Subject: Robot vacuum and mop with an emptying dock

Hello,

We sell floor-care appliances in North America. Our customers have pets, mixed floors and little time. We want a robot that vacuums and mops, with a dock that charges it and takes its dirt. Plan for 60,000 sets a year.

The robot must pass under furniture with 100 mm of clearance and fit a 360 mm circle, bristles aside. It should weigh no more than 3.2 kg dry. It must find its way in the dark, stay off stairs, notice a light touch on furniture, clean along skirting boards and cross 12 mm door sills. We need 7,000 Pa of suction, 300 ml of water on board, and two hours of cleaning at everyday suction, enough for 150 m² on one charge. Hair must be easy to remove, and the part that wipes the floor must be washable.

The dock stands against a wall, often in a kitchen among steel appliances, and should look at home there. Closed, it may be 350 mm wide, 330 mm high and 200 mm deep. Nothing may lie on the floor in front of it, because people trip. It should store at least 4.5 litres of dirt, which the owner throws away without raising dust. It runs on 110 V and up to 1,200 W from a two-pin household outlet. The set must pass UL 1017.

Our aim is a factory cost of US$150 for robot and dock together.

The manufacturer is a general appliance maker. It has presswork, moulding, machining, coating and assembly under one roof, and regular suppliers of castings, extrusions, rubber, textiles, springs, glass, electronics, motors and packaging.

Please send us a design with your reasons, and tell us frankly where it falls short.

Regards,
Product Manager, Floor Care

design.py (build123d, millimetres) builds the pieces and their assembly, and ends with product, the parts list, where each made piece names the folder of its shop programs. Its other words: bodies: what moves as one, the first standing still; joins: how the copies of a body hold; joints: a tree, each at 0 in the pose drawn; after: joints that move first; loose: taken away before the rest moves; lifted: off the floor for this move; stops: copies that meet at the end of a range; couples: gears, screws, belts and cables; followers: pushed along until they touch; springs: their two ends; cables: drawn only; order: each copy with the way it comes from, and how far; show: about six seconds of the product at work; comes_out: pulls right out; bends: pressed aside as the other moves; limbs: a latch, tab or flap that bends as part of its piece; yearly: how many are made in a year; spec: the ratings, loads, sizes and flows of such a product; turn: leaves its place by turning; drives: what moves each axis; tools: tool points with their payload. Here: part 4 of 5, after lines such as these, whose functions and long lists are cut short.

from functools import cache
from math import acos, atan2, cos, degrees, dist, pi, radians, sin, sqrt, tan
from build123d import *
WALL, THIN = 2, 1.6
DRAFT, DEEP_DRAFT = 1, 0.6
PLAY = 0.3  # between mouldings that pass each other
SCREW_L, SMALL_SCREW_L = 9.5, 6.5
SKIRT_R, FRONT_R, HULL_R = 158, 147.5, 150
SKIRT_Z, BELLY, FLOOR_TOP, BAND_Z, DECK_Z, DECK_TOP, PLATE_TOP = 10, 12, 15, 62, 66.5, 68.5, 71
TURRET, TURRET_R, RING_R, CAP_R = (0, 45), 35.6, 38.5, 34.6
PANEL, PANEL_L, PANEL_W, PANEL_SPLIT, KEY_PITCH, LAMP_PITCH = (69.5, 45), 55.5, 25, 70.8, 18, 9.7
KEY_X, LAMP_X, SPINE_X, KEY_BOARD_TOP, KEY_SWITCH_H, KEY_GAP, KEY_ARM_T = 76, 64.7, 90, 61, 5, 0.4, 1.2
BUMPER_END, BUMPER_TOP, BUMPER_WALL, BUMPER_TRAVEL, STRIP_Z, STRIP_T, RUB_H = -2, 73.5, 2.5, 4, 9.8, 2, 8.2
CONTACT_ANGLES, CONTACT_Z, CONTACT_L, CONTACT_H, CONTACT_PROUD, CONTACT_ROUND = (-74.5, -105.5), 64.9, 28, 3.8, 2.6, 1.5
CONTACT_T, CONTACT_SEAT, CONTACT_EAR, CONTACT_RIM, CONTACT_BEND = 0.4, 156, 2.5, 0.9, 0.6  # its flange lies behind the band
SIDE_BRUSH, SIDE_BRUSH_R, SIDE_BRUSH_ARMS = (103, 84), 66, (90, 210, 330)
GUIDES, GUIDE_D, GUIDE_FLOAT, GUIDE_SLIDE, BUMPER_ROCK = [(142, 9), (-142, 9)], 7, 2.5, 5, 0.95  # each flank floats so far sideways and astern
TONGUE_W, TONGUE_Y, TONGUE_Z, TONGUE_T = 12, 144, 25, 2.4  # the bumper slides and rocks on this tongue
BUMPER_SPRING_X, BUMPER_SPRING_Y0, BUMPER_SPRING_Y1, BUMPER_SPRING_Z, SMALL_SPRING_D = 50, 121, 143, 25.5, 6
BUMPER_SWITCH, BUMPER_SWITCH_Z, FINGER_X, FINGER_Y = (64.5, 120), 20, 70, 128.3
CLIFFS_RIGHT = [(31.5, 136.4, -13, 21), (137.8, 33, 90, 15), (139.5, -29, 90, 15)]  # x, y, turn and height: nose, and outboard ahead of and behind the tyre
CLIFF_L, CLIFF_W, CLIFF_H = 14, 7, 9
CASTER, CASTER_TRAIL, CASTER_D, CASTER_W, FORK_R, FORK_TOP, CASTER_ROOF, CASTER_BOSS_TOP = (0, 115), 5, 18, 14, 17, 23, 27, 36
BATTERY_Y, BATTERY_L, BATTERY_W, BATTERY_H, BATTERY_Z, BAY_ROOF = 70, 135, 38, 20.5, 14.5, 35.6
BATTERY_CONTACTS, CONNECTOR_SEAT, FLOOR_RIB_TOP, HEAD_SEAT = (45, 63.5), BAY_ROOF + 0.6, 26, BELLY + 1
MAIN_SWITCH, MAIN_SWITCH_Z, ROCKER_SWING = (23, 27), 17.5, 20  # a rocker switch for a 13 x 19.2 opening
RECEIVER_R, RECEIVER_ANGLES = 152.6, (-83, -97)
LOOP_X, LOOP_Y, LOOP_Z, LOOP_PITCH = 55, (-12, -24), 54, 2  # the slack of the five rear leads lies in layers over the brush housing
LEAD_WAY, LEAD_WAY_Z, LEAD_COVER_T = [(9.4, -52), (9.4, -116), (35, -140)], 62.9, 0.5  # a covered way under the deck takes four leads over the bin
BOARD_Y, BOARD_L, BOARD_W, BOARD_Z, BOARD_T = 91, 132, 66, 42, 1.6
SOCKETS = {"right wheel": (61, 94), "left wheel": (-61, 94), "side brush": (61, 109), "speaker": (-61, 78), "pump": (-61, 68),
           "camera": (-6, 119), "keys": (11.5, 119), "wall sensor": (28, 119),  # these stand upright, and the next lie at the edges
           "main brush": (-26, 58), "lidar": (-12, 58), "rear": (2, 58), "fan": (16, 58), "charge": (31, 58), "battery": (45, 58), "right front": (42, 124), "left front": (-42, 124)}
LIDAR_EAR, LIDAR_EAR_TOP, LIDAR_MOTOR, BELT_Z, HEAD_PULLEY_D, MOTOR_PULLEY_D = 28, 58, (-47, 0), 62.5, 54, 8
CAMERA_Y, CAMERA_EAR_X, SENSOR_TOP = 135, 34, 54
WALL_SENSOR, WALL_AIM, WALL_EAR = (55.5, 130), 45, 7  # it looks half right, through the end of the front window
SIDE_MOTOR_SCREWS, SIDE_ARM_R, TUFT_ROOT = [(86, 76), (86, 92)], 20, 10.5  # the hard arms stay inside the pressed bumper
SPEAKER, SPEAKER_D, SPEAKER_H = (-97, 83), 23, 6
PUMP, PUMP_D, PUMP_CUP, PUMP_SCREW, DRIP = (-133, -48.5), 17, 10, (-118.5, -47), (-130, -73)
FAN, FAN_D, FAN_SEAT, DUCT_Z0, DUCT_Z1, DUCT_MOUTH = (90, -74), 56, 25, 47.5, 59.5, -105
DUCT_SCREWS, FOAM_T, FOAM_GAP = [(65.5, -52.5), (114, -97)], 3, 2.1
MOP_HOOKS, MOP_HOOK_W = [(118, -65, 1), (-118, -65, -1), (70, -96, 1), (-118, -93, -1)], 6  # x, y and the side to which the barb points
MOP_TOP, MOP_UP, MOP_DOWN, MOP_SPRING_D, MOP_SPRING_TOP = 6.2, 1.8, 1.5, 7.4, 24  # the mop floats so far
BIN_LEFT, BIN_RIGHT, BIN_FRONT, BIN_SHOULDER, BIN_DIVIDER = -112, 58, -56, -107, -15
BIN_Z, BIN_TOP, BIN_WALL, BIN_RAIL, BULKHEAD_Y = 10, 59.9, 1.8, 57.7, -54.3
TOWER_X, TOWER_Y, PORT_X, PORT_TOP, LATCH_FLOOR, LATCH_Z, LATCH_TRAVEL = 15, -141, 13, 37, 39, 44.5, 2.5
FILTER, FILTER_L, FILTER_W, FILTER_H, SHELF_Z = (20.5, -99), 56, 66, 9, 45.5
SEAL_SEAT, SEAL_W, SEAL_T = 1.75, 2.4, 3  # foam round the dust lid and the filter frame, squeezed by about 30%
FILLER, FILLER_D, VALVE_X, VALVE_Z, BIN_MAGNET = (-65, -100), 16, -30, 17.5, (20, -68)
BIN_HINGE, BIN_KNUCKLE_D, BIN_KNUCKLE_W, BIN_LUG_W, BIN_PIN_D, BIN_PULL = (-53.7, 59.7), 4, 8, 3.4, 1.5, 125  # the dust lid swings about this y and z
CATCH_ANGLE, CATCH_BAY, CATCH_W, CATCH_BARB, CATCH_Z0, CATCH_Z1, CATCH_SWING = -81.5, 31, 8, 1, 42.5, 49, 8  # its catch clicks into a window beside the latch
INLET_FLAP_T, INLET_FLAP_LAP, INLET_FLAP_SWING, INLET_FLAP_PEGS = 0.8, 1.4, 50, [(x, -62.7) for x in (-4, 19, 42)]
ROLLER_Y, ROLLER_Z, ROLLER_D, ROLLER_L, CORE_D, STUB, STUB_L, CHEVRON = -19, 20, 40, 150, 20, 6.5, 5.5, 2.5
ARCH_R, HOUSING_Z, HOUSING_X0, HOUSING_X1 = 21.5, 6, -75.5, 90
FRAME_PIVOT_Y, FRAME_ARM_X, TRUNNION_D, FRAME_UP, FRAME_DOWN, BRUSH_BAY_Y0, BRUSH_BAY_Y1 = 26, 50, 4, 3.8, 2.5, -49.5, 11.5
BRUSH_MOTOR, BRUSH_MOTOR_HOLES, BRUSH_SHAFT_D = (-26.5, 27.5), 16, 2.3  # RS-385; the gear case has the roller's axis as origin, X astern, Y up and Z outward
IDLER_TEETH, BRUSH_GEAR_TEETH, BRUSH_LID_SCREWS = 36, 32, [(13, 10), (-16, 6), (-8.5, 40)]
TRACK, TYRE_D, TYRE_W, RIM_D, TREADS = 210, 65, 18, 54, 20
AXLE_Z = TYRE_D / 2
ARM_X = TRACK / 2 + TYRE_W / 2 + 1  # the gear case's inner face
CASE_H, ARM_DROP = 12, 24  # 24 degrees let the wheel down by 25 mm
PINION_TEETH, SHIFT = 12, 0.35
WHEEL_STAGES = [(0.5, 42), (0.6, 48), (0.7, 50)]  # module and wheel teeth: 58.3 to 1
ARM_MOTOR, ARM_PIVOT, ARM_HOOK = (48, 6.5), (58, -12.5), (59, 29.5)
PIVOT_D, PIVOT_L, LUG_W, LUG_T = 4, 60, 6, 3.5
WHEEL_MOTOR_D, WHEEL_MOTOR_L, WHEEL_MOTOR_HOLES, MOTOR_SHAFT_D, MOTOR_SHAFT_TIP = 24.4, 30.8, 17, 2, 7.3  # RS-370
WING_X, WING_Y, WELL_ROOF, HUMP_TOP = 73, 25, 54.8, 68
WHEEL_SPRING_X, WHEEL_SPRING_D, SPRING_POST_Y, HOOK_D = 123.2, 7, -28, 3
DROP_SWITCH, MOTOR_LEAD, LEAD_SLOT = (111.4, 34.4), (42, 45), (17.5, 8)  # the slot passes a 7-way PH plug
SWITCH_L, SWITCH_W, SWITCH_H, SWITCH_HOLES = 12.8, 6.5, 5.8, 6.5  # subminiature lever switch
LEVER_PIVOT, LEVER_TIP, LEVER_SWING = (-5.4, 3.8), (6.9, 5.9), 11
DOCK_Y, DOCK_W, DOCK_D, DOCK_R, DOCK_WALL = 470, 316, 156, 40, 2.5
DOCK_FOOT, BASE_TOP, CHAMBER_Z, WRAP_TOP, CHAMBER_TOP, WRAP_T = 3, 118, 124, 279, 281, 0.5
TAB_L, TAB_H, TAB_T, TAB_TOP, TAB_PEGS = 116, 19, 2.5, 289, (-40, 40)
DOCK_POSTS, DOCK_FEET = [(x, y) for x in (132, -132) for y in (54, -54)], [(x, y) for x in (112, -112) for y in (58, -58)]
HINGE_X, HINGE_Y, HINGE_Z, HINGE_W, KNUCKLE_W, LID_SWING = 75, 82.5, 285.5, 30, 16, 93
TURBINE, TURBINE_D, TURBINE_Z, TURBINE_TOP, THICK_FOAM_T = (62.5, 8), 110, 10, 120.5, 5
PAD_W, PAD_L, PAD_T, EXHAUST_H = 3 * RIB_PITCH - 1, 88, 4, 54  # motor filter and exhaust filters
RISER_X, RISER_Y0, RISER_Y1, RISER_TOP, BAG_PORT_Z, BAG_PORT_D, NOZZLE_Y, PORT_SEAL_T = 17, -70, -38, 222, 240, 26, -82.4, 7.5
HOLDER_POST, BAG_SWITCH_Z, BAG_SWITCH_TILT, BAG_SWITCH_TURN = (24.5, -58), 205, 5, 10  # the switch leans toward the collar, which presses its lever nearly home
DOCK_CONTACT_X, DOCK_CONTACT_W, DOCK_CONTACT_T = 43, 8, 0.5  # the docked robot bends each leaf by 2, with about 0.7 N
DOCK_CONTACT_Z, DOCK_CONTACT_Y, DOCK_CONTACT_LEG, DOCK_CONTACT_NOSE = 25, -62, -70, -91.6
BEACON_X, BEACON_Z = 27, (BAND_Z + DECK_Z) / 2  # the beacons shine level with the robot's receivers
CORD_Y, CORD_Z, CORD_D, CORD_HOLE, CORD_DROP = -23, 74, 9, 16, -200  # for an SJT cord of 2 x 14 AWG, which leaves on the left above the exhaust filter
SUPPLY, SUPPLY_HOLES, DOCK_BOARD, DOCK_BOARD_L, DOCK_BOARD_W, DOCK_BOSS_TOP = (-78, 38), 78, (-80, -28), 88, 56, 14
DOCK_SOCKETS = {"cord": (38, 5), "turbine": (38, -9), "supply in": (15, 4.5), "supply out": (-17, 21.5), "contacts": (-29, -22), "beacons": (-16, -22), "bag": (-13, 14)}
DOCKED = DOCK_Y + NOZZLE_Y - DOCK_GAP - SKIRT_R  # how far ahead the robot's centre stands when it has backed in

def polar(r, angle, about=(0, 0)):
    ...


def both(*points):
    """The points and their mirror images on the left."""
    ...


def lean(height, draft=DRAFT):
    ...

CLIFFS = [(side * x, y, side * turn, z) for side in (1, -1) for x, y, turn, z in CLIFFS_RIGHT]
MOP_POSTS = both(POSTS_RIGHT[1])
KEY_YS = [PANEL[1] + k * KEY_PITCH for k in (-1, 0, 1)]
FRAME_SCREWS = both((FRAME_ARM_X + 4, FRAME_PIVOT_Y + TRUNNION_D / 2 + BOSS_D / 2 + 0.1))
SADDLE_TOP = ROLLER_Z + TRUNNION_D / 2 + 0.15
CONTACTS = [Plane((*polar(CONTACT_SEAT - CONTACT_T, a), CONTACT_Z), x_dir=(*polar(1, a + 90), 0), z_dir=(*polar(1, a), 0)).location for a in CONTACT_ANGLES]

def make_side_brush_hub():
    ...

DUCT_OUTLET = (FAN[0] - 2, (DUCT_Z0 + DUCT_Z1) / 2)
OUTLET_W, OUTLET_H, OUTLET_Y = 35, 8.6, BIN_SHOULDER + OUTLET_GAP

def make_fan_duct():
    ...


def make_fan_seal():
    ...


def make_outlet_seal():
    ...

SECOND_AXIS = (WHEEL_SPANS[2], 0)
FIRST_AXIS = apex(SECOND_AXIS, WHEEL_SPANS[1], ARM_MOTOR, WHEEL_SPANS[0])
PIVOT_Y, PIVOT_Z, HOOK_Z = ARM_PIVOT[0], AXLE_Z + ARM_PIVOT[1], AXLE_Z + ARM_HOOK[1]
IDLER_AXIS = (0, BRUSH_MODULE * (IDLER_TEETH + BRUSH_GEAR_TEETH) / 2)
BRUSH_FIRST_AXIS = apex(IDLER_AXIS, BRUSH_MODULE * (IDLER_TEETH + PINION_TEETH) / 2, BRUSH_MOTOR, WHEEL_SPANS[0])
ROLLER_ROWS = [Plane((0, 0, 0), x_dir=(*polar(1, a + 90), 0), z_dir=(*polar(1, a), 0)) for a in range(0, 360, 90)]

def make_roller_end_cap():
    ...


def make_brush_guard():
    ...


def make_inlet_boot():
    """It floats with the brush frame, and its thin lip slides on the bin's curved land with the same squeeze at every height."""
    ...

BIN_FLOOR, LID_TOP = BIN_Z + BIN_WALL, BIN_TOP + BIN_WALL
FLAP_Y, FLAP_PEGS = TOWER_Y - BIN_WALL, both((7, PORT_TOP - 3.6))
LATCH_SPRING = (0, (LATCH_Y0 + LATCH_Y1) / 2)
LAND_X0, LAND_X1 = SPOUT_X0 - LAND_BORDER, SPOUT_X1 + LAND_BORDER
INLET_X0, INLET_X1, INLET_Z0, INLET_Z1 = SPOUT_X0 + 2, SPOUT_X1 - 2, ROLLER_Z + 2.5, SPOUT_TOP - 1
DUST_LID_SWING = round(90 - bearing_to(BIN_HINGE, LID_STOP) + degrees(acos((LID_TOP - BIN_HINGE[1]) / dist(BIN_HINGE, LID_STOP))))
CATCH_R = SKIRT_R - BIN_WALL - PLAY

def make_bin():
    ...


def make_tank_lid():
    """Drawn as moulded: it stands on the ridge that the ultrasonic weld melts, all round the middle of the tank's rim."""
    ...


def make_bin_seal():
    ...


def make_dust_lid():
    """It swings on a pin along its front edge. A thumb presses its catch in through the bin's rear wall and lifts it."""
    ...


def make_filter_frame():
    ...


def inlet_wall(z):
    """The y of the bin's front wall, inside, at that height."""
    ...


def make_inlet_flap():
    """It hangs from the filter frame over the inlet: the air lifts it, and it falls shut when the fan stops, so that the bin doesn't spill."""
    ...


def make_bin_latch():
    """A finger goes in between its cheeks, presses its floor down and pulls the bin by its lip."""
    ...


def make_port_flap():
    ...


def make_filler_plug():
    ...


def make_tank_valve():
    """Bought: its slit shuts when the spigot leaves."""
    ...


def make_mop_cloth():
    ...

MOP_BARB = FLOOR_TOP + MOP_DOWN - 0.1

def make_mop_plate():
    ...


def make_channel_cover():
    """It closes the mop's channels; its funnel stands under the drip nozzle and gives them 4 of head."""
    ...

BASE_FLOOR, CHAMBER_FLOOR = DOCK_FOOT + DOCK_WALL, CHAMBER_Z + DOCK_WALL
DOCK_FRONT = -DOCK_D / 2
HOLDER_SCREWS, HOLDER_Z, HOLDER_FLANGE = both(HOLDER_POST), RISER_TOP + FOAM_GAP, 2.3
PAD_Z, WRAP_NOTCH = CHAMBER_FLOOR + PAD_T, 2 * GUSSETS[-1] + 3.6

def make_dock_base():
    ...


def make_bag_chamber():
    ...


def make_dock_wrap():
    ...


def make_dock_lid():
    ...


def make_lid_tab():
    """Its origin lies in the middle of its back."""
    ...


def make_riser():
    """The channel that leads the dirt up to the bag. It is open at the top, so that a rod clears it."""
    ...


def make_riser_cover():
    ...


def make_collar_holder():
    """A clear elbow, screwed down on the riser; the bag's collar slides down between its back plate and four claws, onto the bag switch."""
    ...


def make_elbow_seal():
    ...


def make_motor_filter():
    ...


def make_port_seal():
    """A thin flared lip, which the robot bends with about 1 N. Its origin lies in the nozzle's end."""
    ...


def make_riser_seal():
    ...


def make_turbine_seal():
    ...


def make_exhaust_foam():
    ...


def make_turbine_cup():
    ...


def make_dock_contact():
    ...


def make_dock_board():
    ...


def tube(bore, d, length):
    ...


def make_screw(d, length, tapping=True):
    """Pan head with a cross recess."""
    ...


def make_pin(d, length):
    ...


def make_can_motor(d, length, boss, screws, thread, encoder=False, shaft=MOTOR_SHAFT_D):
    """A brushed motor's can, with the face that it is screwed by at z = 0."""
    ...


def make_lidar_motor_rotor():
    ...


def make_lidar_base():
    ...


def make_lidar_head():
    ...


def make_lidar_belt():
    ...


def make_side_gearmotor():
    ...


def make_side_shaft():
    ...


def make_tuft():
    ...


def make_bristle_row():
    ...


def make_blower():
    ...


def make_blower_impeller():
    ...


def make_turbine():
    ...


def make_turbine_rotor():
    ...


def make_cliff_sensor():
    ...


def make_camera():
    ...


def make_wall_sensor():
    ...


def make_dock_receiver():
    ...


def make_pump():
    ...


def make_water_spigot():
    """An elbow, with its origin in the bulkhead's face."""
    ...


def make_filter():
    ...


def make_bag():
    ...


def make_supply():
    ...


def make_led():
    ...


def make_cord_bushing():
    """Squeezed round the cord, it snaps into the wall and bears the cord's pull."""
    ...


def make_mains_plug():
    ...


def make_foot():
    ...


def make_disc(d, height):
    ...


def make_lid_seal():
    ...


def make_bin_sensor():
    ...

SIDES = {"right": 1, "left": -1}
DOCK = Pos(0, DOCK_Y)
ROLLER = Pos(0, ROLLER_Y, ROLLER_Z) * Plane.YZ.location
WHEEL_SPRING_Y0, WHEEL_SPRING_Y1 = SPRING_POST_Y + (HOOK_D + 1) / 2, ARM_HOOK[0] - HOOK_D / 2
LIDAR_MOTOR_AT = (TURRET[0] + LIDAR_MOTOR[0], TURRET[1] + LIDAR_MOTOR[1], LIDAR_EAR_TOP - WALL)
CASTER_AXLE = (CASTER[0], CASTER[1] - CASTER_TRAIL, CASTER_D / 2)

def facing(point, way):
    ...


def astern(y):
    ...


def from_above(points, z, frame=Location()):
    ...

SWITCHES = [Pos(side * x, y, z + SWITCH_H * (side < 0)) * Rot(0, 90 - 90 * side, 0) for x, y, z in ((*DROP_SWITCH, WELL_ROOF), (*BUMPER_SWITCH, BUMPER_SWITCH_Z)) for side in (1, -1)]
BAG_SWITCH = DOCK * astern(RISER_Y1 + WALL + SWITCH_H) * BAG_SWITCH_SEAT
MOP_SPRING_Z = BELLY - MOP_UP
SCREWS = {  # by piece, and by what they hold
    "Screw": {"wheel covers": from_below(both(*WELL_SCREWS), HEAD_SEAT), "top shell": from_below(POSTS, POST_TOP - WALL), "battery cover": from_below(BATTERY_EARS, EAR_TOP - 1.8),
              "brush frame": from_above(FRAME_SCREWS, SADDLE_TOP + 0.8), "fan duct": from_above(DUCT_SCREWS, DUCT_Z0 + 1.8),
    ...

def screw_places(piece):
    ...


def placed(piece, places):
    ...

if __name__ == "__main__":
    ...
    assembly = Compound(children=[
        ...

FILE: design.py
        *placed(make_bristle_row(), [ROLLER * row.location for row in ROLLER_ROWS[1::2]]),  # Bristle row
        ROLLER * Pos(0, 0, ROLLER_L / 2 - 5) * tube(11.8, 14, 5),  # Bearing outer ring-1
        ROLLER * Pos(0, 0, ROLLER_L / 2 - 5) * tube(7, 9.2, 5),  # Bearing inner ring-1
        ROLLER * Pos(0, 0, ROLLER_L / 2 + 0.5) * make_roller_end_cap(),  # Roller end cap-1
        Location() * make_brush_guard(),  # Brush guard-1
        Location() * make_inlet_boot(),  # Inlet boot-1
        *placed(tube(3.2, 9, 0.8), from_above(FRAME_SCREWS, SADDLE_TOP)),  # Washer

        Pos(*SIDE_BRUSH, FLOOR_TOP) * make_side_gearmotor(),  # Side gearmotor-1
        Pos(*SIDE_BRUSH, FLOOR_TOP) * make_side_shaft(),  # Side gearmotor shaft-1
        Pos(*SIDE_BRUSH) * make_side_brush_hub(),  # Side brush hub-1
        *placed(make_tuft(), [Pos(*SIDE_BRUSH) * Rot(0, 0, a) for a in SIDE_BRUSH_ARMS]),  # Tuft

        Pos(*TURRET) * make_lidar_base(),  # Lidar base-1
        Pos(*TURRET) * make_lidar_head(),  # Lidar head-1
        Pos(*LIDAR_MOTOR_AT) * Rot(0, 0, 90) * make_can_motor(24.4, 12.3, 6.4, 16, 2),  # Lidar motor-1
        Pos(*LIDAR_MOTOR_AT) * make_lidar_motor_rotor(),  # Lidar motor rotor-1
        Pos(*TURRET, BELT_Z) * make_lidar_belt(),  # Lidar belt-1
        Pos(0, CAMERA_Y, SENSOR_TOP) * make_camera(),  # Camera-1
        Pos(*WALL_SENSOR, SENSOR_TOP) * Rot(0, 0, WALL_AIM - 90) * make_wall_sensor(),  # Wall sensor-1
        *placed(make_cliff_sensor(), [Pos(x, y, z) * Rot(0, 0, turn) for x, y, turn, z in CLIFFS]),  # Cliff sensor
        Pos(*BIN_MAGNET, DECK_Z - 3) * make_bin_sensor(),  # Bin sensor-1
        *placed(make_dock_receiver(), [Pos(*polar(RECEIVER_R, a), DECK_Z) * Rot(0, 0, a + 90) for a in RECEIVER_ANGLES]),  # Dock receiver
        Pos(*SPEAKER, FLOOR_TOP) * make_disc(SPEAKER_D, SPEAKER_H),  # Speaker-1

        Pos(*FAN) * make_blower(),  # Blower-1
        Pos(*FAN) * make_blower_impeller(),  # Blower impeller-1
        *placed(make_fan_seal(), [Pos(*FAN, FAN_SEAT + FOAM_GAP - FOAM_T), Pos(*FAN, DUCT_Z0 - FOAM_T)]),  # Fan seal
        Location() * make_fan_duct(),  # Fan duct-1
        astern(OUTLET_Y) * Pos(*DUCT_OUTLET) * make_outlet_seal(),  # Outlet seal-1
        Pos(*PUMP, FLOOR_TOP) * make_pump(),  # Pump-1
        Pos(VALVE_X, BULKHEAD_Y, VALVE_Z) * make_water_spigot(),  # Water spigot-1

        Location() * make_bin(),  # Bin-1
        Location() * make_tank_lid(),  # Tank lid-1
        Location() * make_dust_lid(),  # Dust lid-1
        facing((LAND_X1, *BIN_HINGE), (-1, 0, 0)) * make_pin(BIN_PIN_D, 75),  # Dust lid pin-1
        Pos(*BIN_MAGNET, BIN_TOP - 2.6) * make_disc(6, 3),  # Bin magnet-1
        Location() * make_filter_frame(),  # Filter frame-1
        Location() * make_inlet_flap(),  # Inlet flap-1
        Pos(*FILTER, SHELF_Z + THIN - FILTER_H) * make_filter(),  # Filter-1
        *placed(make_bin_seal(), [Pos(0, 0, z) for z in (SHELF_Z + THIN, BIN_TOP - SEAL_T)]),  # Bin seal
        Location() * make_bin_latch(),  # Bin latch-1
        Pos(*LATCH_SPRING, LATCH_FLOOR) * tube(SMALL_SPRING_D - 0.8, SMALL_SPRING_D, LATCH_Z - LATCH_FLOOR),  # Latch spring-1
        astern(FLAP_Y) * make_port_flap(),  # Port flap-1
        Pos(*FILLER, LID_TOP - 1.6) * make_filler_plug(),  # Filler plug-1
        facing((VALVE_X, BIN_FRONT - lean(BIN_TOP - VALVE_Z, DEEP_DRAFT), VALVE_Z), (0, -1, 0)) * make_tank_valve(),  # Tank valve-1
        Location() * make_mop_plate(),  # Mop plate-1
        Location() * make_mop_cloth(),  # Mop cloth-1
        Location() * make_channel_cover(),  # Channel cover-1
        *placed(tube(MOP_SPRING_D - 1, MOP_SPRING_D, MOP_SPRING_TOP - MOP_SPRING_Z), from_above(MOP_POSTS, MOP_SPRING_Z)),  # Mop spring

        DOCK * make_dock_base(),  # Dock base-1
        DOCK * make_bag_chamber(),  # Bag chamber-1
        DOCK * Pos(0, 0, BASE_TOP) * make_dock_wrap(),  # Dock wrap-1
        DOCK * make_dock_lid(),  # Dock lid-1
        DOCK * Pos(0, 0, TAB_TOP - TAB_H / 2) * astern(DOCK_FRONT - 0.5) * make_lid_tab(),  # Lid tab-1
        DOCK * Pos(0, 0, CHAMBER_TOP) * make_lid_seal(),  # Lid seal-1
        *placed(make_pin(3, HINGE_W), [DOCK * facing((x - HINGE_W / 2, HINGE_Y, HINGE_Z), (1, 0, 0)) for x in (HINGE_X, -HINGE_X)]),  # Hinge pin
        DOCK * make_riser(),  # Riser-1
        DOCK * make_riser_cover(),  # Riser cover-1
        DOCK * make_collar_holder(),  # Collar holder-1
        DOCK * Pos(0, 0, HOLDER_Z - FOAM_T) * make_elbow_seal(),  # Elbow seal-1
        DOCK * Pos(*TURBINE, PAD_Z) * make_motor_filter(),  # Motor filter-1
        DOCK * astern(NOZZLE_Y) * make_port_seal(),  # Port seal-1
        DOCK * Pos(0, 0, CHAMBER_Z - THICK_FOAM_T) * make_riser_seal(),  # Riser seal-1
        DOCK * make_bag(),  # Dust bag-1
        DOCK * Pos(*TURBINE) * make_turbine(),  # Turbine-1
        DOCK * Pos(*TURBINE) * make_turbine_rotor(),  # Turbine rotor-1
        DOCK * Pos(*TURBINE, BASE_FLOOR) * make_turbine_cup(),  # Turbine cup-1
        DOCK * Pos(*TURBINE, CHAMBER_Z - THICK_FOAM_T) * make_turbine_seal(),  # Turbine seal-1
        *placed(make_exhaust_foam(), [DOCK * Pos(side * (DOCK_W / 2 - 3.2) - 3 * side - 3, 0, BASE_FLOOR + EXHAUST_H / 2) * Plane.YZ.location for side in (1, -1)]),  # Exhaust foam
        *placed(make_dock_contact(), [DOCK * Pos(side * DOCK_CONTACT_X, 0) for side in (1, -1)]),  # Dock contact
        *placed(make_led(), [DOCK * facing((side * BEACON_X, DOCK_FRONT + DOCK_WALL + 1.7, BEACON_Z), (0, -1, 0)) for side in (1, -1)]),  # Beacon
        DOCK * Pos(*DOCK_BOARD, DOCK_BOSS_TOP) * make_dock_board(),  # Dock board-1
        DOCK * Pos(*SUPPLY, DOCK_BOSS_TOP) * make_supply(),  # Power supply-1
        DOCK * facing((0.35 - DOCK_W / 2, CORD_Y, CORD_Z), (-1, 0, 0)) * make_cord_bushing(),  # Cord bushing-1
        DOCK * Pos(CORD_DROP, CORD_Y + 56) * make_mains_plug(),  # Mains plug-1
        *placed(make_foot(), from_above(DOCK_FEET, DOCK_FOOT, DOCK)),  # Foot

        *placed(make_screw(2.9, SCREW_L), screw_places("Screw")),  # Screw
        *placed(make_screw(2.2, SMALL_SCREW_L), screw_places("Small screw")),  # Small screw
        *placed(make_screw(2.2, 16), screw_places("Turret screw")),  # Turret screw
        *placed(make_screw(3, 5, False), screw_places("Wheel motor screw")),  # Wheel motor screw
        *placed(make_screw(3, 8, False), screw_places("Side drive screw")),  # Side drive screw
        *placed(make_screw(2.5, 5, False), screw_places("Brush motor screw")),  # Brush motor screw
        *placed(make_screw(2, 4, False), screw_places("Lidar motor screw")),  # Lidar motor screw
    ])


# ---- The product
def made(material, finish, *names, **words):
    return {name: {"folder": name.lower().replace(" ", "_"), "material": material, "finish": finish, **words} for name in names}


def bought(what, finish, material, grams, **words):
    return {"bought": what, "finish": finish, "material": material, "grams": grams, **words}


def tapped(d, pitch, centres, z0, z1):
    return [{"male": False, "d": d, "pitch": pitch, "from": [*at, z0], "to": [*at, z1]} for at in centres]


def one(*pieces):
    return [f"{piece}-1" for piece in pieces]


def every(piece, count):
    return [f"{piece}-{k + 1}" for k in range(count)]


def screws(*holding):
    """The copies of the screws that hold these things."""
    return [f"{piece}-{k}" for piece, groups in SCREWS.items() for k, what in enumerate((w for w, places in groups.items() for _ in places), 1) if what in holding]


def hinge(name, on, at, axis, **words):
    return {"name": name, "type": "hinge", "on": on, "moves": name, "at": list(at), "axis": axis, **words}


def geared(follows, drive, ratio, *between):
    return {"follows": follows, "drive": drive, "ratio": ratio, "between": list(between)}


def put(copies, way=None, travel=0, **words):
    return {"put": [copies] if isinstance(copies, str) else copies, **({"from": way, "travel": travel} if way else {}), **words}


def group(name, *steps):
    return {"group": name, "steps": list(steps)}


def lead(d, *corners, on="robot", end_on=None, finish="black rubber", aside=(0, 0, 0)):
    """A cable along straight runs, with bends of a little over three diameters; aside: how its start lies off that line."""
    points = [Vector(*c) + Vector(0, DOCK_Y * (on == "dock")) for c in corners]
    ways, shift = [(b - a).normalized() for a, b in zip(points, points[1:])], Vector(aside)
    through = [(points[0] + shift, ways[0])]
    for corner, a, b in zip(points[1:], ways, ways[1:]):
        reach = (3.2 * d + shift.cross(a.cross(b).normalized()).length) * tan(radians(a.get_angle(b)) / 2)
        before, shift = shift, shift - (a + b) * (shift.dot(b) / (1 + a.dot(b)))
        through += [(corner - a * reach + before, a), (corner + b * reach + shift, b)]
    through.append((points[-1] + shift, ways[-1]))
    through = [spot for k, spot in enumerate(through) if k == 0 or (spot[0] - through[k - 1][0]).length > 0.8]
    bodies = [on] * (len(through) - 1) + [end_on or on]
    return {"d": d, "finish": finish, "through": [[body, [round(v, 2) for v in at], [round(v, 3) for v in way]] for body, (at, way) in zip(bodies, through)]}


def twin(d, *corners, apart=(4, 0), **words):
    """A red and a black lead, which leave their socket this far apart in x and y."""
    return [lead(d, *corners, finish=finish, aside=Vector(*apart) * side, **words) for finish, side in (("red rubber", 0.5), ("black rubber", -0.5))]


def upright(socket, z, dx=0, dy=0):
    """A lead's start in a socket that stands on the main board, and its first corner."""
    x, y = SOCKETS[socket]
    return (x + dx, y + dy, BOARD_Z + BOARD_T + 6), (x + dx, y + dy, z)


def lying(socket, y, dx=0, height=2.4):
    """The same for a socket at the board's edge."""
    x, edge = SOCKETS[socket]
    return (x + dx, edge, BOARD_Z + BOARD_T + height), (x + dx, y, BOARD_Z + BOARD_T + height)


def service_loop(socket, dx, x, layer):
    """A lead's corners from the main board's rear edge through its loop, which it leaves at x."""
    x0, z, (out, back) = SOCKETS[socket][0] + dx, LOOP_Z + layer * LOOP_PITCH, LOOP_Y
    return *lying(socket, 5, dx), (x0, out + 8, z), (x0, out, z), (LOOP_X, out, z), (LOOP_X, back, z), (x, back, z), (x, back - 8, z)


def over_bin(x, end):
    """A lead's corners in the covered way under the deck, as far as its end on the rear rim."""
    z = (LEAD_WAY_Z + DECK_Z) / 2
    return (x, -40, z), (x, LEAD_WAY[1][1], z), (end[0] * 0.9, LEAD_WAY[2][1], z), (*end, z)


def switch_tags(at, side):
    """The place between two of a switch's tags."""
    return side * (at[0] - 2.5), at[1] - SWITCH_W / 2 - 0.9


def on_dock_board(socket, z=DOCK_BOSS_TOP + BOARD_T + 6, dx=0):
    return DOCK_BOARD[0] + DOCK_SOCKETS[socket][0] + dx, DOCK_BOARD[1] + DOCK_SOCKETS[socket][1], z

UP, DOWN, RIGHT, LEFT, AHEAD, BACK = [0, 0, 1], [0, 0, -1], [1, 0, 0], [-1, 0, 0], [0, 1, 0], [0, -1, 0]
BLACK, GREY, SILVER, WHITE = "#17181a plastic", "#343538 plastic", "#cfd0d2 paint", "#eeebe2 plastic"
WHEEL_MOTOR = "DC motor RS-370 12 V 5300 rpm 5 mNm with knurled shaft and Hall encoder"
BRUSH_MOTOR_NAME = "DC motor RS-385 14.4 V 11000 rpm 8 mNm with knurled 2.3 mm shaft"
SIDE_DRIVE = "DC gear motor 12 V 40:1 180 rpm 0.03 Nm"
LIDAR = "360 degree triangulating lidar 5 V 1.5 W"
LIDAR_MOTOR_NAME = "DC motor RF-300 5 V 2300 rpm with pulley"
BLOWER = "brushless blower motor 14.4 V 45 W 45000 rpm 8000 Pa with impeller and driver"
TURBINE_NAME = "vacuum motor 110 V 1150 W maximum with impeller and thermal cut-out"
SWITCH = "subminiature lever switch 30 V 1 A"
ROCKER = "snap-in rocker switch 15 x 21, 24 V 10 A"
WHEEL_RATIO = [count / PINION_TEETH for _, count in WHEEL_STAGES]
LEVERS = {"right drop lever": "Right gear case-1", "left drop lever": "Left gear case-1", "right bump lever": "Bumper strip-1", "left bump lever": "Bumper strip-1"}  # and what presses them
LANE = 240


def wheel_module(name, side):
    """Bodies, joints and assembly of one drive wheel."""
    k, out, inward = (1, RIGHT, LEFT) if side > 0 else (2, LEFT, RIGHT)
    case, lid, cover = one(*(f"{name.title()} {part}" for part in ("gear case", "gear lid", "wheel cover")))
    motor, rotor, pinion, first, second, output, inner, outer, shaft, hub, tyre, pivot, spring, switch, lever, first_pin = (f"{piece}-{k}" for piece in (
        "Wheel motor", "Wheel motor rotor", "Motor pinion", "First gear", "Second gear", "Output gear", "Inner bush", "Outer bush", "Wheel shaft", "Wheel hub", "Tyre",
        "Pivot pin", "Wheel spring", "Switch", "Switch lever", "Gear pin"))
    second_pin, arm, wheel = f"Gear pin-{k + 2}", f"{name} arm", f"{name} wheel"
    tags = switch_tags(DROP_SWITCH, side)
    axis = lambda at, z=7: (side * (ARM_X + z), at[0], AXLE_Z + at[1])
    return {
        "bodies": {arm: [case, lid, motor, inner, outer, first_pin, second_pin, *screws(f"{name} lid", f"{name} motor")], wheel: [shaft, output, hub, tyre],
                   f"{name} second gear": [second], f"{name} first gear": [first], f"{name} rotor": [rotor, pinion]},
        "joins": [[inner, case, "press"], [outer, lid, "press"], [first_pin, case, "press"], [second_pin, case, "press"], [pinion, rotor, "press"], [output, shaft, "press"],
                  [hub, shaft, "press"], [tyre, hub, "press"], [pivot, cover, "press"], [switch, cover, "snap"]],
        "joints": [hinge(arm, "robot", axis(ARM_PIVOT), RIGHT, range=[0, ARM_DROP], lifted=True), hinge(wheel, arm, axis((0, 0), 0), LEFT),
                   hinge(f"{name} second gear", arm, axis(SECOND_AXIS), LEFT), hinge(f"{name} first gear", arm, axis(FIRST_AXIS), LEFT), hinge(f"{name} rotor", arm, axis(ARM_MOTOR, 0), LEFT)],
        "stops": [{"joint": arm, "at": at, "between": [case, cover]} for at in (0, ARM_DROP)],
        "couples": [geared(f"{name} second gear", wheel, -WHEEL_RATIO[2], second, output), geared(f"{name} first gear", f"{name} second gear", -WHEEL_RATIO[1], first, second),
                    geared(f"{name} rotor", f"{name} first gear", -WHEEL_RATIO[0], pinion, first)],
        "springs": [{"copy": spring, "from": ["robot", [side * WHEEL_SPRING_X, WHEEL_SPRING_Y0, HOOK_Z]], "to": [arm, [side * WHEEL_SPRING_X, WHEEL_SPRING_Y1, HOOK_Z]]}],
        "drives": [{"joint": wheel, "by": [motor, rotor], "rated": 0.23, "peak": 0.7, "speed": 540, "brake": False}],
        "order": [group(f"{name} lid", put(lid), put(outer, inward, 6)),
                  group(wheel, put(hub), put(tyre, out, 20), put(shaft, inward, 35)),
                  group(f"{name} module", put(case), put([inner, first_pin, second_pin], out, 20), put([motor, rotor], inward, 12), put(screws(f"{name} motor"), out, 16),
                        put(pinion, out, 14), put(f"@{wheel}", inward, 22), put(output, out, 14), put(first, out, 14), put(second, out, 14), put(f"@{name} lid", out, 8),
                        put(screws(f"{name} lid"), out, 8), put(cover, UP, 60), put(pivot, out, PIVOT_L + 2), put([switch, lever], UP, 10), put(spring, UP, 10))],
        "cables": [*twin(1.2, *upright(wheel, 56.3, dy=-3.5), (side * 64, 72, 56.3), (side * 64, *MOTOR_LEAD), (side * 81, MOTOR_LEAD[0] + 2, MOTOR_LEAD[1] + 2), apart=(0, 4), end_on=arm),
                   *twin(0.8, *upright(wheel, 64.5, dy=3.5), (tags[0], SOCKETS[wheel][1] + 3.5, 64.5), (*tags, 64.5), (*tags, WELL_ROOF + SWITCH_H), apart=(0, 5))],
    }


def front_harness(name, side):
    """Leads to three cliff sensors, two of them over the wheel cover, and to a bumper switch."""
    socket, over = f"{name} front", WELL_ROOF + 2.4
    nose, flank, rear = [(side * x, y, z + CLIFF_H) for x, y, _, z in CLIFFS_RIGHT]
    x, tags = SOCKETS[socket][0], switch_tags(BUMPER_SWITCH, side)
    aside = [(side * x, y, over) for x, y in ((44, 128.5), (44, 117), (78, 117), (122, 72), (137.8, 45))]
    return [lead(1.2, *lying(socket, 130, -4 * side), (x - 4 * side, 130, 38), (*nose[:2], 38), nose),
            lead(1.2, *lying(socket, 128.5, 3 * side), *aside, (*flank[:2], over), flank),
            lead(1.2, *lying(socket, 128.5, 5 * side), *aside, (side * 144.4, 10, over), (side * 144.4, -14, over), (*rear[:2], over), rear),
            *twin(0.8, *lying(socket, 129), (x, 129, 34), (*tags, 34), (*tags, BUMPER_SWITCH_Z + SWITCH_H), apart=(3, 0))]


BATTERY_END = [(BATTERY_CONTACTS[0], y, BAY_ROOF + 3) for y in (44, BATTERY_CONTACTS[1] - 3)]
CONTACT_TAG = (CONTACTS[0] * Pos(-(CONTACT_L + CONTACT_EAR) / 2 - 0.3, 0, -0.5)).position  # a lead is soldered to the inner ear
SWITCH_TAGS = [(MAIN_SWITCH[0], MAIN_SWITCH[1] + y, MAIN_SWITCH_Z + 18) for y in (0, 7)]
BAG_TAGS = tuple((DOCK.inverse() * BAG_SWITCH * Pos(*switch_tags((0, 0), 1), SWITCH_H / 2)).position)
MODULES = [wheel_module(name, side) for name, side in SIDES.items()]


def of_wheels(key):
    return [item for module in MODULES for item in module[key]]


def on_brush(at):
    return HOUSING_X0 - 7, ROLLER_Y - at[0], ROLLER_Z + at[1]


def cleaning(step, driven, heading, slide, caster):
    wheels = {f"{name} wheel": round(degrees(driven / AXLE_Z) + side * heading * TRACK / TYRE_D) for name, side in SIDES.items()}
    running = {joint: step * angle for joint, angle in (("caster roller", 720), ("roller", 1080), ("side brush", 480), ("lidar head", 720), ("impeller", 1440))}
    return {"move": {"travel.slide": slide, "travel.turn": heading, "caster": caster, "inlet flap": INLET_FLAP_SWING, **wheels, **running}, "seconds": 1, "steady": True}


product = {
    "name": "Lidar robot vacuum and mop with emptying dock",
    "yearly": 60000,
    "pieces": {
        **made("ABS", BLACK, "Turret guard", "Right wheel cover", "Left wheel cover", "Brush housing", "Brush guard",
               "Fan duct", "Bin", "Tank lid", "Dust lid", "Filter frame", "Dock lid", "Riser", "Riser cover"),
        **made("ABS", GREY, "Key set", "Mop plate", "Channel cover", "Side brush hub"),
        **made("ABS", SILVER, "Turret cap", "Lid tab"),
        **made("PC-ABS", SILVER, "Top plate"),
        **made("ABS", "clear", "Collar holder"),
        **made("ABS V0", BLACK, "Chassis", "Battery cover", "Dock base", "Bag chamber"),  # flame-retardant round cells, boards and mains
        **made("ABS V0", GREY, "Top shell"),
        **made("PC-ABS", GREY, "Bumper", "Bumper strip"),
        **made("PC", "#08080a plastic", "Sensor window", "Panel lens", "Lead cover"),
        **made("PA6-GF30", BLACK, "Right gear case", "Left gear case", "Right gear lid", "Left gear lid", "Brush gear case", "Brush gear lid", "Caster fork"),
        **made("acetal (POM)", WHITE, "First gear", "Output gear", "Brush gear", "Caster roller"),
        **made("acetal (POM)", BLACK, "Guide bush", "Bin latch", "Roller end cap"),
        **made("PA6", BLACK, "Wheel hub", "Roller core"),
        **made("PA6", WHITE, "Motor pinion", "Brush pinion", "Second gear", "Idler gear"),
        **made("TPU", "black rubber", "Tyre", "Roller vane"),
        **made("rubber EPDM", "black rubber", "Inlet boot", "Turbine cup"),
        **made("silicone", "grey rubber", "Filler plug"),
        **made("silicone", "black rubber", "Port flap", "Inlet flap", "Port seal"),
        **made("foam", "black foam", "Fan seal", "Outlet seal", "Bin seal", "Elbow seal", "Riser seal", "Turbine seal", "Motor filter", "Exhaust foam"),
        **made("fabric", "#8fcbe0 fabric", "Mop cloth"),
        **made("cold-heading steel C10C", "zinc steel", "Wheel shaft", "Caster stem"),
        **made("stainless steel 304", "stainless steel", "Dock wrap", "Bumper spring", "Latch spring", "Mop spring"),
        **made("spring steel", "steel", "Wheel spring"),
        **made("brass C260", "nickel", "Charging contact"),
        **made("phosphor bronze", "nickel", "Dock contact", flexible=True),
        **made("FR4", "green", "Main board", "Key board", "Dock board"),
        "Wheel motor": bought(WHEEL_MOTOR, "zinc steel", "steel", 36, threads=tapped(3, 0.5, both((WHEEL_MOTOR_HOLES / 2, 0)), 0, -3.8)),
        "Wheel motor rotor": bought(WHEEL_MOTOR, "steel", "steel", 20),
        "Brush motor": bought(BRUSH_MOTOR_NAME, "zinc steel", "steel", 52, threads=tapped(2.5, 0.45, both((BRUSH_MOTOR_HOLES / 2, 0)), 0, -3.8)),
        "Brush motor rotor": bought(BRUSH_MOTOR_NAME, "steel", "steel", 28),
        "Side gearmotor": bought(SIDE_DRIVE, BLACK, "plastic", 52, threads=tapped(3, 0.5, [(x - SIDE_BRUSH[0], y - SIDE_BRUSH[1]) for x, y in SIDE_MOTOR_SCREWS], 0, 7.5)),
        "Side gearmotor shaft": bought(SIDE_DRIVE, WHITE, "plastic", 3, threads=tapped(3, 0.5, [(0, 0)], 7.5 - FLOOR_TOP, 1)),
        "Lidar base": bought(LIDAR, BLACK, "plastic", 70),
        "Lidar head": bought(LIDAR, BLACK, "plastic", 55),
        "Lidar motor": bought(LIDAR_MOTOR_NAME, "zinc steel", "steel", 15, threads=tapped(2, 0.4, both((8, 0)), 0, -3.8)),
        "Lidar motor rotor": bought(LIDAR_MOTOR_NAME, BLACK, "steel", 7),
        "Lidar belt": bought("square rubber belt 1.5 x 190", "black rubber", "rubber", 1),  # stretched to 203
        "Blower": bought(BLOWER, WHITE, "plastic", 115),
        "Blower impeller": bought(BLOWER, BLACK, "plastic", 30),
        "Turbine": bought(TURBINE_NAME, "zinc steel", "steel", 700),
        "Turbine rotor": bought(TURBINE_NAME, "aluminium", "steel", 400),
        "Switch": bought(SWITCH, BLACK, "plastic", 0.6),
        "Switch lever": bought(SWITCH, "stainless steel", "stainless steel", 0.1),
        "Main switch": bought(ROCKER, BLACK, "plastic", 3.5),
        "Main switch rocker": bought(ROCKER, BLACK, "plastic", 0.8),
        "Battery": bought("lithium-ion pack 4S 18650 14.4 V 3500 mAh with protection board, thermistor and contact pads", "#1e78d2 plastic", "plastic", 210),
        "Battery contacts": bought("snap-in battery connector with three sprung pins 7 A", BLACK, "plastic", 1.5),
        "Dock receiver": bought("infrared receiver module 3.3 V 38 kHz", BLACK, "plastic", 0.5),
        "Tank valve": bought("silicone cross-slit valve with grommet for a 7 mm hole", "grey rubber", "silicone", 0.3),
        "Camera": bought("obstacle camera module 5 V 1.5 W with two line lasers and dock receiver", BLACK, "plastic", 28),
        "Wall sensor": bought("infrared wall sensor 3.3 V", BLACK, "plastic", 3),
        "Cliff sensor": bought("infrared cliff sensor 3.3 V", BLACK, "plastic", 2),
        "Bin sensor": bought("Hall sensor module 3.3 V", "green", "plastic", 1),
        "Speaker": bought("speaker 23 mm 8 ohm 1 W", BLACK, "plastic", 6),
        "Pump": bought("micro diaphragm water pump 5 V 0.5 W with mounting ear", WHITE, "plastic", 16),
        "Water spigot": bought("bulkhead hose elbow 3 mm", WHITE, "plastic", 0.5),
        "Filter": bought("pleated HEPA filter 56 x 66 x 9 with pull tab", "white paper", "paper", 10),
        "Tuft": bought("nylon bristle tuft 5 x 56", GREY, "nylon", 0.5, flexible=True),
        "Bristle row": bought("nylon strip brush 2 x 146 with split barbed studs", "#3a4a8c plastic", "nylon", 3, flexible=True),
        "Dust bag": bought("6 L charcoal-lined dust bag with card collar, foam ring and rubber flap in its port", "#d8d8d4 fabric", "fabric", 45),
        "Lid seal": bought("self-adhesive foam sealing strip 3 x 1.2", "black foam", "foam", 1),
        "Power supply": bought("potted power supply 110 V to 20 V 1.5 A with fuse", BLACK, "plastic", 95),
        "Cord bushing": bought("strain relief bushing for a 9 mm cord and a 16 mm hole", BLACK, "nylon", 3),
        "Mains plug": bought("NEMA 1-15 mains plug 125 V 15 A on its 14 AWG cord", BLACK, "plastic", 16),
        "Inner bush": bought("sintered bronze bush 5 x 8 x 8", "bronze", "sintered bronze", 1.6),
        "Outer bush": bought("sintered bronze bush 4 x 7 x 3", "bronze", "sintered bronze", 0.5),
        "Brush bush": bought("sintered bronze bush 12 x 15 x 5", "bronze", "sintered bronze", 2.2),
        "Washer": bought("washer DIN 9021 3.2", "zinc steel", "steel", 0.35),
        **{name: bought(f"stainless {size} with one knurled end", "stainless steel", "stainless steel", grams)
           for name, size, grams in (("Pivot pin", "headed pin 4 x 60", 6.1), ("Caster pin", "pin 3 x 20", 1.1), ("Hinge pin", "pin 3 x 30", 1.7), ("Dust lid pin", "pin 1.5 x 75", 1))},
        **{name: {"bought": size} for name, size in {
            "Gear pin": "ISO2338 2x12", "Caster clip": "DIN6799 3.2",
            "Bearing outer ring": "BEARING 687", "Bearing inner ring": "BEARING 687", "Bin magnet": "MAGNET 6x3", "Beacon": "LED 5", "Foot": "FOOT 10x3",
            "Screw": "TAPPING 2.9x9.5", "Small screw": "TAPPING 2.2x6.5", "Turret screw": "TAPPING 2.2x16",
            "Wheel motor screw": "ISO7045 M3x5", "Side drive screw": "ISO7045 M3x8", "Brush motor screw": "ISO7045 M2.5x5", "Lidar motor screw": "ISO7045 M2x4"}.items()},
    },
    "bodies": {
        "dock": one("Dock base"),
        "dock lid": one("Dock lid", "Lid tab"),
        "turbine": one("Turbine rotor"),
        "robot": [*one("Chassis", "Top shell", "Top plate", "Turret guard", "Turret cap", "Panel lens", "Key set", "Key board", "Main board", "Battery", "Battery cover",
                       "Right wheel cover", "Left wheel cover", "Battery contacts", "Side gearmotor", "Lidar base", "Lidar motor", "Lidar belt", "Camera", "Wall sensor", "Bin sensor",
                       "Speaker", "Blower", "Fan duct", "Outlet seal", "Pump", "Water spigot", "Lead cover", "Main switch"),
                  *every("Switch", 4), *every("Cliff sensor", 6),
                  *(copy for piece in ("Guide bush", "Bumper spring", "Charging contact", "Pivot pin", "Wheel spring", "Washer", "Fan seal", "Dock receiver") for copy in every(piece, 2)),
                  *screws("wheel covers", "top shell", "battery cover", "brush frame", "fan duct", "main board", "key board", "lidar", "sensors", "bumper", "pump", "guard", "side drive", "lidar motor")],
        **{name: copies for module in MODULES for name, copies in module["bodies"].items()},
        "bumper": one("Bumper", "Bumper strip", "Sensor window"),
        "mop": one("Mop plate", "Channel cover", "Mop cloth") + every("Mop spring", 2),
        "main switch": one("Main switch rocker"),
        "bag lever": ["Switch lever-5"],
        "caster": one("Caster fork", "Caster stem", "Caster clip", "Caster pin"),
        "caster roller": one("Caster roller"),
        "brush frame": [*one("Brush housing", "Brush gear case", "Brush gear lid", "Brush motor", "Brush bush", "Bearing inner ring", "Roller end cap", "Brush guard", "Inlet boot"),
                        "Gear pin-5", "Gear pin-6", *screws("brush case", "brush lid", "brush motor")],
        "roller": [*one("Roller core", "Brush gear", "Bearing outer ring"), *every("Roller vane", 2), *every("Bristle row", 2)],
        "idler": one("Idler gear"),
        "brush first gear": ["First gear-3"],
        "brush rotor": one("Brush motor rotor", "Brush pinion"),
        "side brush": [*one("Side gearmotor shaft", "Side brush hub"), *every("Tuft", 3), *screws("side brush")],
        "lidar head": one("Lidar head"),
        "lidar rotor": one("Lidar motor rotor"),
        "impeller": one("Blower impeller"),
        "bin": one("Bin", "Tank lid", "Dust lid pin", "Filter frame", "Filter", "Bin seal", "Inlet flap", "Latch spring", "Port flap", "Filler plug", "Tank valve"),
        "dust lid": [*one("Dust lid", "Bin magnet"), "Bin seal-2"],
        "latch": one("Bin latch"),
        **{name: [lever] for name, lever in zip(LEVERS, every("Switch lever", 4))},
    },
    "joins": [
        *of_wheels("joins"),
        *([*one(a, b), how] for a, b, how in (
            ("Top plate", "Top shell", "glue"), ("Turret cap", "Turret guard", "glue"), ("Panel lens", "Top shell", "glue"), ("Key set", "Top shell", "glue"),
            ("Bumper strip", "Bumper", "weld"), ("Sensor window", "Bumper", "glue"), ("Lead cover", "Top shell", "glue"),
            ("Main switch", "Chassis", "snap"), ("Brush pinion", "Brush motor rotor", "press"), ("Bin sensor", "Top shell", "glue"), ("Speaker", "Chassis", "snap"),
            ("Water spigot", "Chassis", "glue"), ("Inlet boot", "Brush housing", "glue"), ("Outlet seal", "Fan duct", "glue"),
            ("Fan seal", "Blower", "glue"), ("Caster stem", "Caster fork", "press"), ("Caster pin", "Caster fork", "press"), ("Caster clip", "Caster stem", "snap"),
            ("Brush bush", "Brush gear case", "press"), ("Bearing outer ring", "Roller core", "press"), ("Bearing inner ring", "Roller end cap", "press"),
            ("Brush guard", "Brush housing", "snap"), ("Tank lid", "Bin", "weld"), ("Battery contacts", "Chassis", "snap"), ("Bin magnet", "Dust lid", "glue"),
            ("Filter", "Filter frame", "press"), ("Bin seal", "Bin", "press"), ("Inlet flap", "Filter frame", "press"), ("Dust lid pin", "Bin", "press"),
            ("Port flap", "Bin", "press"), ("Filler plug", "Tank lid", "press"), ("Tank valve", "Bin", "press"),
            ("Channel cover", "Mop plate", "glue"), ("Riser seal", "Bag chamber", "glue"), ("Dock wrap", "Bag chamber", "glue"), ("Lid tab", "Dock lid", "glue"),
            ("Lid seal", "Bag chamber", "glue"), ("Riser cover", "Riser", "weld"), ("Riser", "Dock base", "glue"), ("Elbow seal", "Collar holder", "glue"), ("Motor filter", "Bag chamber", "press"),
            ("Port seal", "Riser cover", "press"), ("Turbine cup", "Dock base", "press"), ("Turbine", "Turbine cup", "press"), ("Turbine seal", "Bag chamber", "glue"),
            ("Cord bushing", "Dock base", "snap"), ("Dust bag", "Bag chamber", "rests"))),
        ["Mop cloth-1", "Mop plate-1", "glue"],  # really hook tape, so that the cloth comes off for washing
        ["Bin seal-1", "Filter frame-1", "glue"], ["Bin seal-2", "Dust lid-1", "glue"],
        ["Fan seal-2", "Fan duct-1", "glue"], ["Fan seal-1", "Chassis-1", "glue"], ["Switch-5", "Collar holder-1", "snap"],
        *([copy, f"{holder}-1", how] for copies, holder, how in (
            (["Gear pin-5", "Gear pin-6"], "Brush gear case", "press"), (["Switch-3", "Switch-4", *every("Cliff sensor", 6)], "Chassis", "snap"),
            (every("Dock receiver", 2), "Top shell", "glue"),
            (every("Charging contact", 2), "Top shell", "press"), (every("Roller vane", 2) + every("Bristle row", 2), "Roller core", "snap"), (every("Tuft", 3), "Side brush hub", "glue"),
            (every("Hinge pin", 2), "Bag chamber", "press"), (every("Beacon", 2) + every("Foot", 4), "Dock base", "glue"),
            (every("Exhaust foam", 2), "Dock base", "rests"), (every("Mop spring", 2), "Mop plate", "press")) for copy in copies),
    ],
    "joints": [
        {"name": "travel", "type": "turn-slide", "on": "dock", "moves": "robot", "at": [0, 0, 0], "axis": BACK, "about": UP, "range": [-DOCKED, LANE], "loose": True},
        *of_wheels("joints"),
        {"name": "bumper", "type": "turn-slide", "on": "robot", "moves": "bumper", "at": [0, HULL_R - 1.3, TONGUE_Z + TONGUE_T / 2], "axis": BACK, "about": UP,
         "range": {"slide": [0, BUMPER_TRAVEL], "turn": [-BUMPER_ROCK, BUMPER_ROCK]}, "after": {"bumper.slide": GUIDE_SLIDE / 2}},
        {"name": "mop", "type": "slide", "on": "robot", "moves": "mop", "at": [0, MOP_POSTS[0][1], BELLY], "axis": UP, "range": [-MOP_DOWN, MOP_UP], "lifted": True},
        hinge("main switch", "robot", (*MAIN_SWITCH, MAIN_SWITCH_Z), LEFT, range=[0, ROCKER_SWING], holds_by=one("Main switch", "Main switch rocker")),
        hinge("bag lever", "dock", (BAG_SWITCH * Pos(*LEVER_PIVOT, SWITCH_H / 2)).position, AHEAD, range=[-BAG_SWITCH_TURN, LEVER_SWING - BAG_SWITCH_TURN]),
        hinge("caster", "robot", (*CASTER, CASTER_ROOF + 4), UP),
        hinge("caster roller", "caster", CASTER_AXLE, LEFT),
        hinge("brush frame", "robot", (0, FRAME_PIVOT_Y, ROLLER_Z), RIGHT, range=[-FRAME_UP, FRAME_DOWN], holds_by="load", lifted=True),
        hinge("roller", "brush frame", (0, ROLLER_Y, ROLLER_Z), LEFT),
        hinge("idler", "brush frame", on_brush(IDLER_AXIS), LEFT),
        hinge("brush first gear", "brush frame", on_brush(BRUSH_FIRST_AXIS), LEFT),
        hinge("brush rotor", "brush frame", on_brush(BRUSH_MOTOR), LEFT),
        hinge("side brush", "robot", (*SIDE_BRUSH, FLOOR_TOP), UP),
        hinge("lidar head", "robot", (*TURRET, BELT_Z), UP),
        hinge("lidar rotor", "robot", LIDAR_MOTOR_AT, UP),
        hinge("impeller", "robot", (*FAN, FAN_SEAT), UP),
        {"name": "bin", "type": "slide", "on": "robot", "moves": "bin", "at": [0, -100, BIN_RAIL], "axis": BACK, "range": [0, BIN_PULL], "comes_out": True, "after": {"latch": LATCH_TRAVEL}},
        {"name": "latch", "type": "slide", "on": "bin", "moves": "latch", "at": [*LATCH_SPRING, LATCH_Z + 8], "axis": DOWN, "range": [0, LATCH_TRAVEL]},
        hinge("dust lid", "bin", (FILTER[0], *BIN_HINGE), LEFT, range=[0, DUST_LID_SWING], after={"latch": LATCH_TRAVEL, "bin": BIN_PULL, "lid catch": CATCH_SWING}, holds_by=one("Dust lid", "Bin")),
        hinge("dock lid", "dock", (0, DOCK_Y + HINGE_Y, HINGE_Z), LEFT, range=[0, LID_SWING], holds_by="hand"),  # fully open, it leans on its stop
        *(hinge(name, "robot", (place * Pos(*LEVER_PIVOT, SWITCH_H / 2)).position, way, range=[0, LEVER_SWING]) for name, place, way in zip(LEVERS, SWITCHES, [DOWN, UP] * 2)),
        hinge("turbine", "dock", (TURBINE[0], DOCK_Y + TURBINE[1], 25), UP),
    ],
    "limbs": [
        *({"name": f"{name} key", "of": "Key set-1", "box": [[PANEL_SPLIT, y - KEY_PITCH / 2 + 0.2 - 2 * (name == "start"), KEY_BOARD_TOP], [SPINE_X - 2.3, y + KEY_PITCH / 2 - 0.2 + 2 * (name == "Wi-Fi"), PLATE_TOP + 1]],
           "at": [SPINE_X - 2.3, y, DECK_Z - 0.9], "axis": BACK, "range": [0, 3]} for name, y in zip(("start", "charge", "Wi-Fi"), KEY_YS)),
        *({"name": f"mop hook {k}", "of": "Mop plate-1", "box": [[x - 1.6, y - MOP_HOOK_W / 2 - 2 * PLAY, MOP_TOP + 0.3], [x + 1.6, y + MOP_HOOK_W / 2 + 2 * PLAY, MOP_BARB + 4]],
           "at": [x - side * 0.6, y, MOP_TOP], "axis": [0, -side, 0], "range": [0, 4]} for k, (x, y, side) in enumerate(MOP_HOOKS, 1)),
        {"name": "lid catch", "of": "Dust lid-1", "box": [[TOWER_X, -SKIRT_R - 1, CATCH_Z0], [CATCH_BAY, -150, BIN_TOP - 0.3]],
         "at": [*polar(CATCH_R - 0.8, CATCH_ANGLE), BIN_TOP], "axis": [*polar(1, CATCH_ANGLE + 90), 0], "range": [0, CATCH_SWING]},
        {"name": "inlet flap", "of": "Inlet flap-1", "box": [[INLET_X0 - 2, BIN_FRONT - 5, INLET_Z0 - 2], [INLET_X1 + 2, BIN_FRONT, INLET_Z1 + INLET_FLAP_LAP]],
         "at": [FILTER[0], inlet_wall(INLET_Z1) - INLET_FLAP_T, INLET_Z1 + INLET_FLAP_LAP], "axis": LEFT, "range": [0, INLET_FLAP_SWING]},
        {"name": "port flap", "of": "Port flap-1", "box": [[-PORT_X, BIN_FLOOR, -1], [PORT_X, PORT_TOP - 7, 2]], "at": [0, FLAP_Y - 1, PORT_TOP - 7], "axis": LEFT, "range": [0, 60]},
        *({"name": f"{name} contact", "of": leaf, "box": [[-DOCK_CONTACT_W, DOCK_CONTACT_NOSE - 1, DOCK_CONTACT_Z + 2], [DOCK_CONTACT_W, DOCK_CONTACT_Y, CONTACT_Z + 5]],
           "at": [SIDES[name] * DOCK_CONTACT_X, DOCK_Y + DOCK_CONTACT_LEG, DOCK_CONTACT_Z + 2], "axis": LEFT, "range": [0, 9],
           "after": {"travel.turn": 180}} for name, leaf in zip(SIDES, every("Dock contact", 2))),
    ],
    "tools": [{"on": "Bin-1", "at": [*FILLER, 35], "payload_kg": 0.35}],  # the tank's water
    "stops": [
        *of_wheels("stops"),
        {"joint": "bumper.slide", "at": 0, "between": one("Bumper strip", "Guide bush")}, {"joint": "bumper.slide", "at": BUMPER_TRAVEL, "between": one("Bumper strip", "Chassis")},
        {"joint": "mop", "at": -MOP_DOWN, "between": ["mop hook 1", "Chassis-1"]}, {"joint": "mop", "at": MOP_UP, "between": one("Mop plate", "Chassis")},
        {"joint": "brush frame", "at": -FRAME_UP, "between": one("Brush housing", "Top shell")}, {"joint": "brush frame", "at": FRAME_DOWN, "between": one("Brush housing", "Chassis")},
        {"joint": "latch", "at": 0, "between": one("Bin latch", "Tank lid")}, {"joint": "latch", "at": LATCH_TRAVEL, "between": one("Bin latch", "Bin")},
        {"joint": "dust lid", "at": DUST_LID_SWING, "between": one("Dust lid", "Bin")}, {"joint": "dock lid", "at": LID_SWING, "between": one("Dock lid", "Bag chamber")},
    ],
    "couples": [
        *of_wheels("couples"),
        geared("idler", "roller", -BRUSH_GEAR_TEETH / IDLER_TEETH, "Idler gear-1", "Brush gear-1"),
        geared("brush first gear", "idler", -IDLER_TEETH / PINION_TEETH, "First gear-3", "Idler gear-1"),
        geared("brush rotor", "brush first gear", -WHEEL_RATIO[0], "Brush pinion-1", "First gear-3"),
        {"follows": "lidar rotor", "drive": "lidar head", "between": one("Lidar motor rotor", "Lidar head"), "belt": "Lidar belt-1"},
    ],
    "drives": [
        *of_wheels("drives"),
        {"joint": "roller", "by": one("Brush motor", "Brush motor rotor"), "rated": 0.06, "peak": 0.2, "speed": 7000, "brake": False},
        {"joint": "side brush", "by": one("Side gearmotor", "Side gearmotor shaft"), "rated": 0.03, "peak": 0.1, "speed": 1080, "brake": False},
        {"joint": "lidar head", "by": one("Lidar motor", "Lidar motor rotor"), "rated": 0.003, "peak": 0.012, "speed": 1980, "brake": False},
        {"joint": "impeller", "by": one("Blower", "Blower impeller"), "rated": 0.007, "peak": 0.012, "speed": 270000, "brake": False},
        {"joint": "turbine", "by": one("Turbine", "Turbine rotor"), "rated": 0.22, "peak": 0.5, "speed": 180000, "brake": False},
    ],
    "bends": [one("Inlet boot", "Bin"), one("Port seal", "Bin")],
    "springs": [
        *of_wheels("springs"),
        *({"copy": copy, "from": ["robot", [x, BUMPER_SPRING_Y0, BUMPER_SPRING_Z]], "to": ["bumper", [x, BUMPER_SPRING_Y1, BUMPER_SPRING_Z]]}
          for copy, x in zip(every("Bumper spring", 2), (BUMPER_SPRING_X, -BUMPER_SPRING_X))),
        *({"copy": copy, "from": ["mop", [*at, MOP_SPRING_Z]], "to": ["robot", [*at, MOP_SPRING_TOP]]} for copy, at in zip(every("Mop spring", 2), MOP_POSTS)),
        {"copy": "Latch spring-1", "from": ["bin", [*LATCH_SPRING, LATCH_FLOOR]], "to": ["latch", [*LATCH_SPRING, LATCH_Z]]},
    ],
    "followers": [
        *({"joint": name, "between": [lever, LEVERS[name]], "toward": -1} for name, lever in zip(LEVERS, every("Switch lever", 4))),
        {"joint": "bag lever", "between": ["Switch lever-5", "Dust bag-1"], "toward": -1},
        *({"joint": f"{name} contact", "between": [f"{name} contact", contact, "Top shell-1"], "toward": -1} for name, contact in zip(SIDES, every("Charging contact", 2)[::-1])),
    ],
    # Supply rails:
    #   110 V 11 A: 15 A plug and cord, 12.5 A fuse on the dock board, relay with snubber and varistor, turbine with its cut-out; and the power supply
    #   20 V 1.5 A: power supply, 2 A fuse on the dock board, dock contacts, charging contacts, the main board's own 0.74 A charger chip and its step-down; through the bag switch, the relay's coil
    #   14.4 V 5 A: battery, main switch, fuse on the main board
    #   5 V 2 A (step-down, fed through diodes by the battery or the dock) and 3.3 V 0.5 A (regulator); a load switch on each cuts computer, lidar, camera and sensors in sleep
    # Loads and inputs, each on the main board's socket of its name:
    #   wheels: a DRV8871 bridge each (14.4 V, limited to 0.85 A, which the gears bear); their encoders and drop switches share the plug (3.3 V)
    #   main brush (14.4 V, 2.5 A peak) and side brush (14.4 V, 0.5 A): a MOSFET, a diode and a shunt each; pump and lidar motor (5 V): a MOSFET and a diode each
    #   fan: 14.4 V 3 A to its own driver, with PWM and speed wires; lidar and camera: 5 V and a serial line to the navigation computer; speaker: a MOSFET
    #   three cliff sensors and a bumper switch each: right front and left front; bin sensor and dock receivers: rear; wall sensor, keys and lamps: all 3.3 V
    # Each lead to the top shell has a loop, so that it is plugged in while the shell is held 100 above the chassis.
    # The dock is double insulated and has no earth: the steel wrap lies outside closed plastic walls, and the contacts carry 20 V.
    # The start key, the drop switches and the cliff sensors make the processor switch all drives off; the main switch cuts the battery.
    "cables": [
        *of_wheels("cables"), *front_harness("right", 1), *front_harness("left", -1),
        *(lead(d, *lying("battery", 44, dx, 6), *((x + dx, y, z) for x, y, z in BATTERY_END), finish=finish) for d, dx, finish in ((1.6, -4, "black rubber"), (0.8, 0, "yellow rubber"))),
        lead(1.6, *((x + 4, y, z) for x, y, z in BATTERY_END[::-1]), (BATTERY_CONTACTS[0] + 4, SWITCH_TAGS[0][1], 43), (*SWITCH_TAGS[0][:2], 43), SWITCH_TAGS[0], finish="red rubber"),
        lead(1.6, *lying("battery", SWITCH_TAGS[1][1], 4, 6), (*SWITCH_TAGS[1][:2], BOARD_Z + BOARD_T + 6), SWITCH_TAGS[1], finish="red rubber"),
        *twin(1.2, *lying("main brush", 7), (-37.6, 7, 46), end_on="brush frame"),
        lead(1.6, *lying("lidar", 46, 3), (-8, 36, 32), (-8, 12, 32), (-31, 12, 32), (-31, 40, 32), (-19, 40, 32), (-19, 40, LIDAR_EAR_TOP - 4)),
        *twin(0.8, *lying("lidar", 47, -2), (-14, 36, 38), (-14, 9, 38), (-23, 9, 38), (-23, 33, 38), (-23, 33, 50), (-23, 45, 50), (-34.8, 45, 50), apart=(2, 0)),
        *twin(1.4, *lying("fan", 22), (50, -5, 52), (84, -24, 52), (84, -35, 43), (84, -46.6, 43)),
        lead(1.2, *service_loop("rear", 4, BIN_MAGNET[0], 2), (BIN_MAGNET[0], -40, 65), (BIN_MAGNET[0], BIN_MAGNET[1] + 4.5, 65)),
        *(lead(1.2, *service_loop("rear", dx, x, layer), *over_bin(x, polar(RECEIVER_R - 2.5, a))) for dx, x, layer, a in zip((0, -4), (2, -2), (3, 4), RECEIVER_ANGLES)),
        *(lead(1.4, *service_loop("charge", side, 6 * side, layer), *over_bin(6 * side, (CONTACT_TAG.X * side, CONTACT_TAG.Y)), finish=finish)
          for side, layer, finish in ((1, 0, "red rubber"), (-1, 1, "black rubber"))),
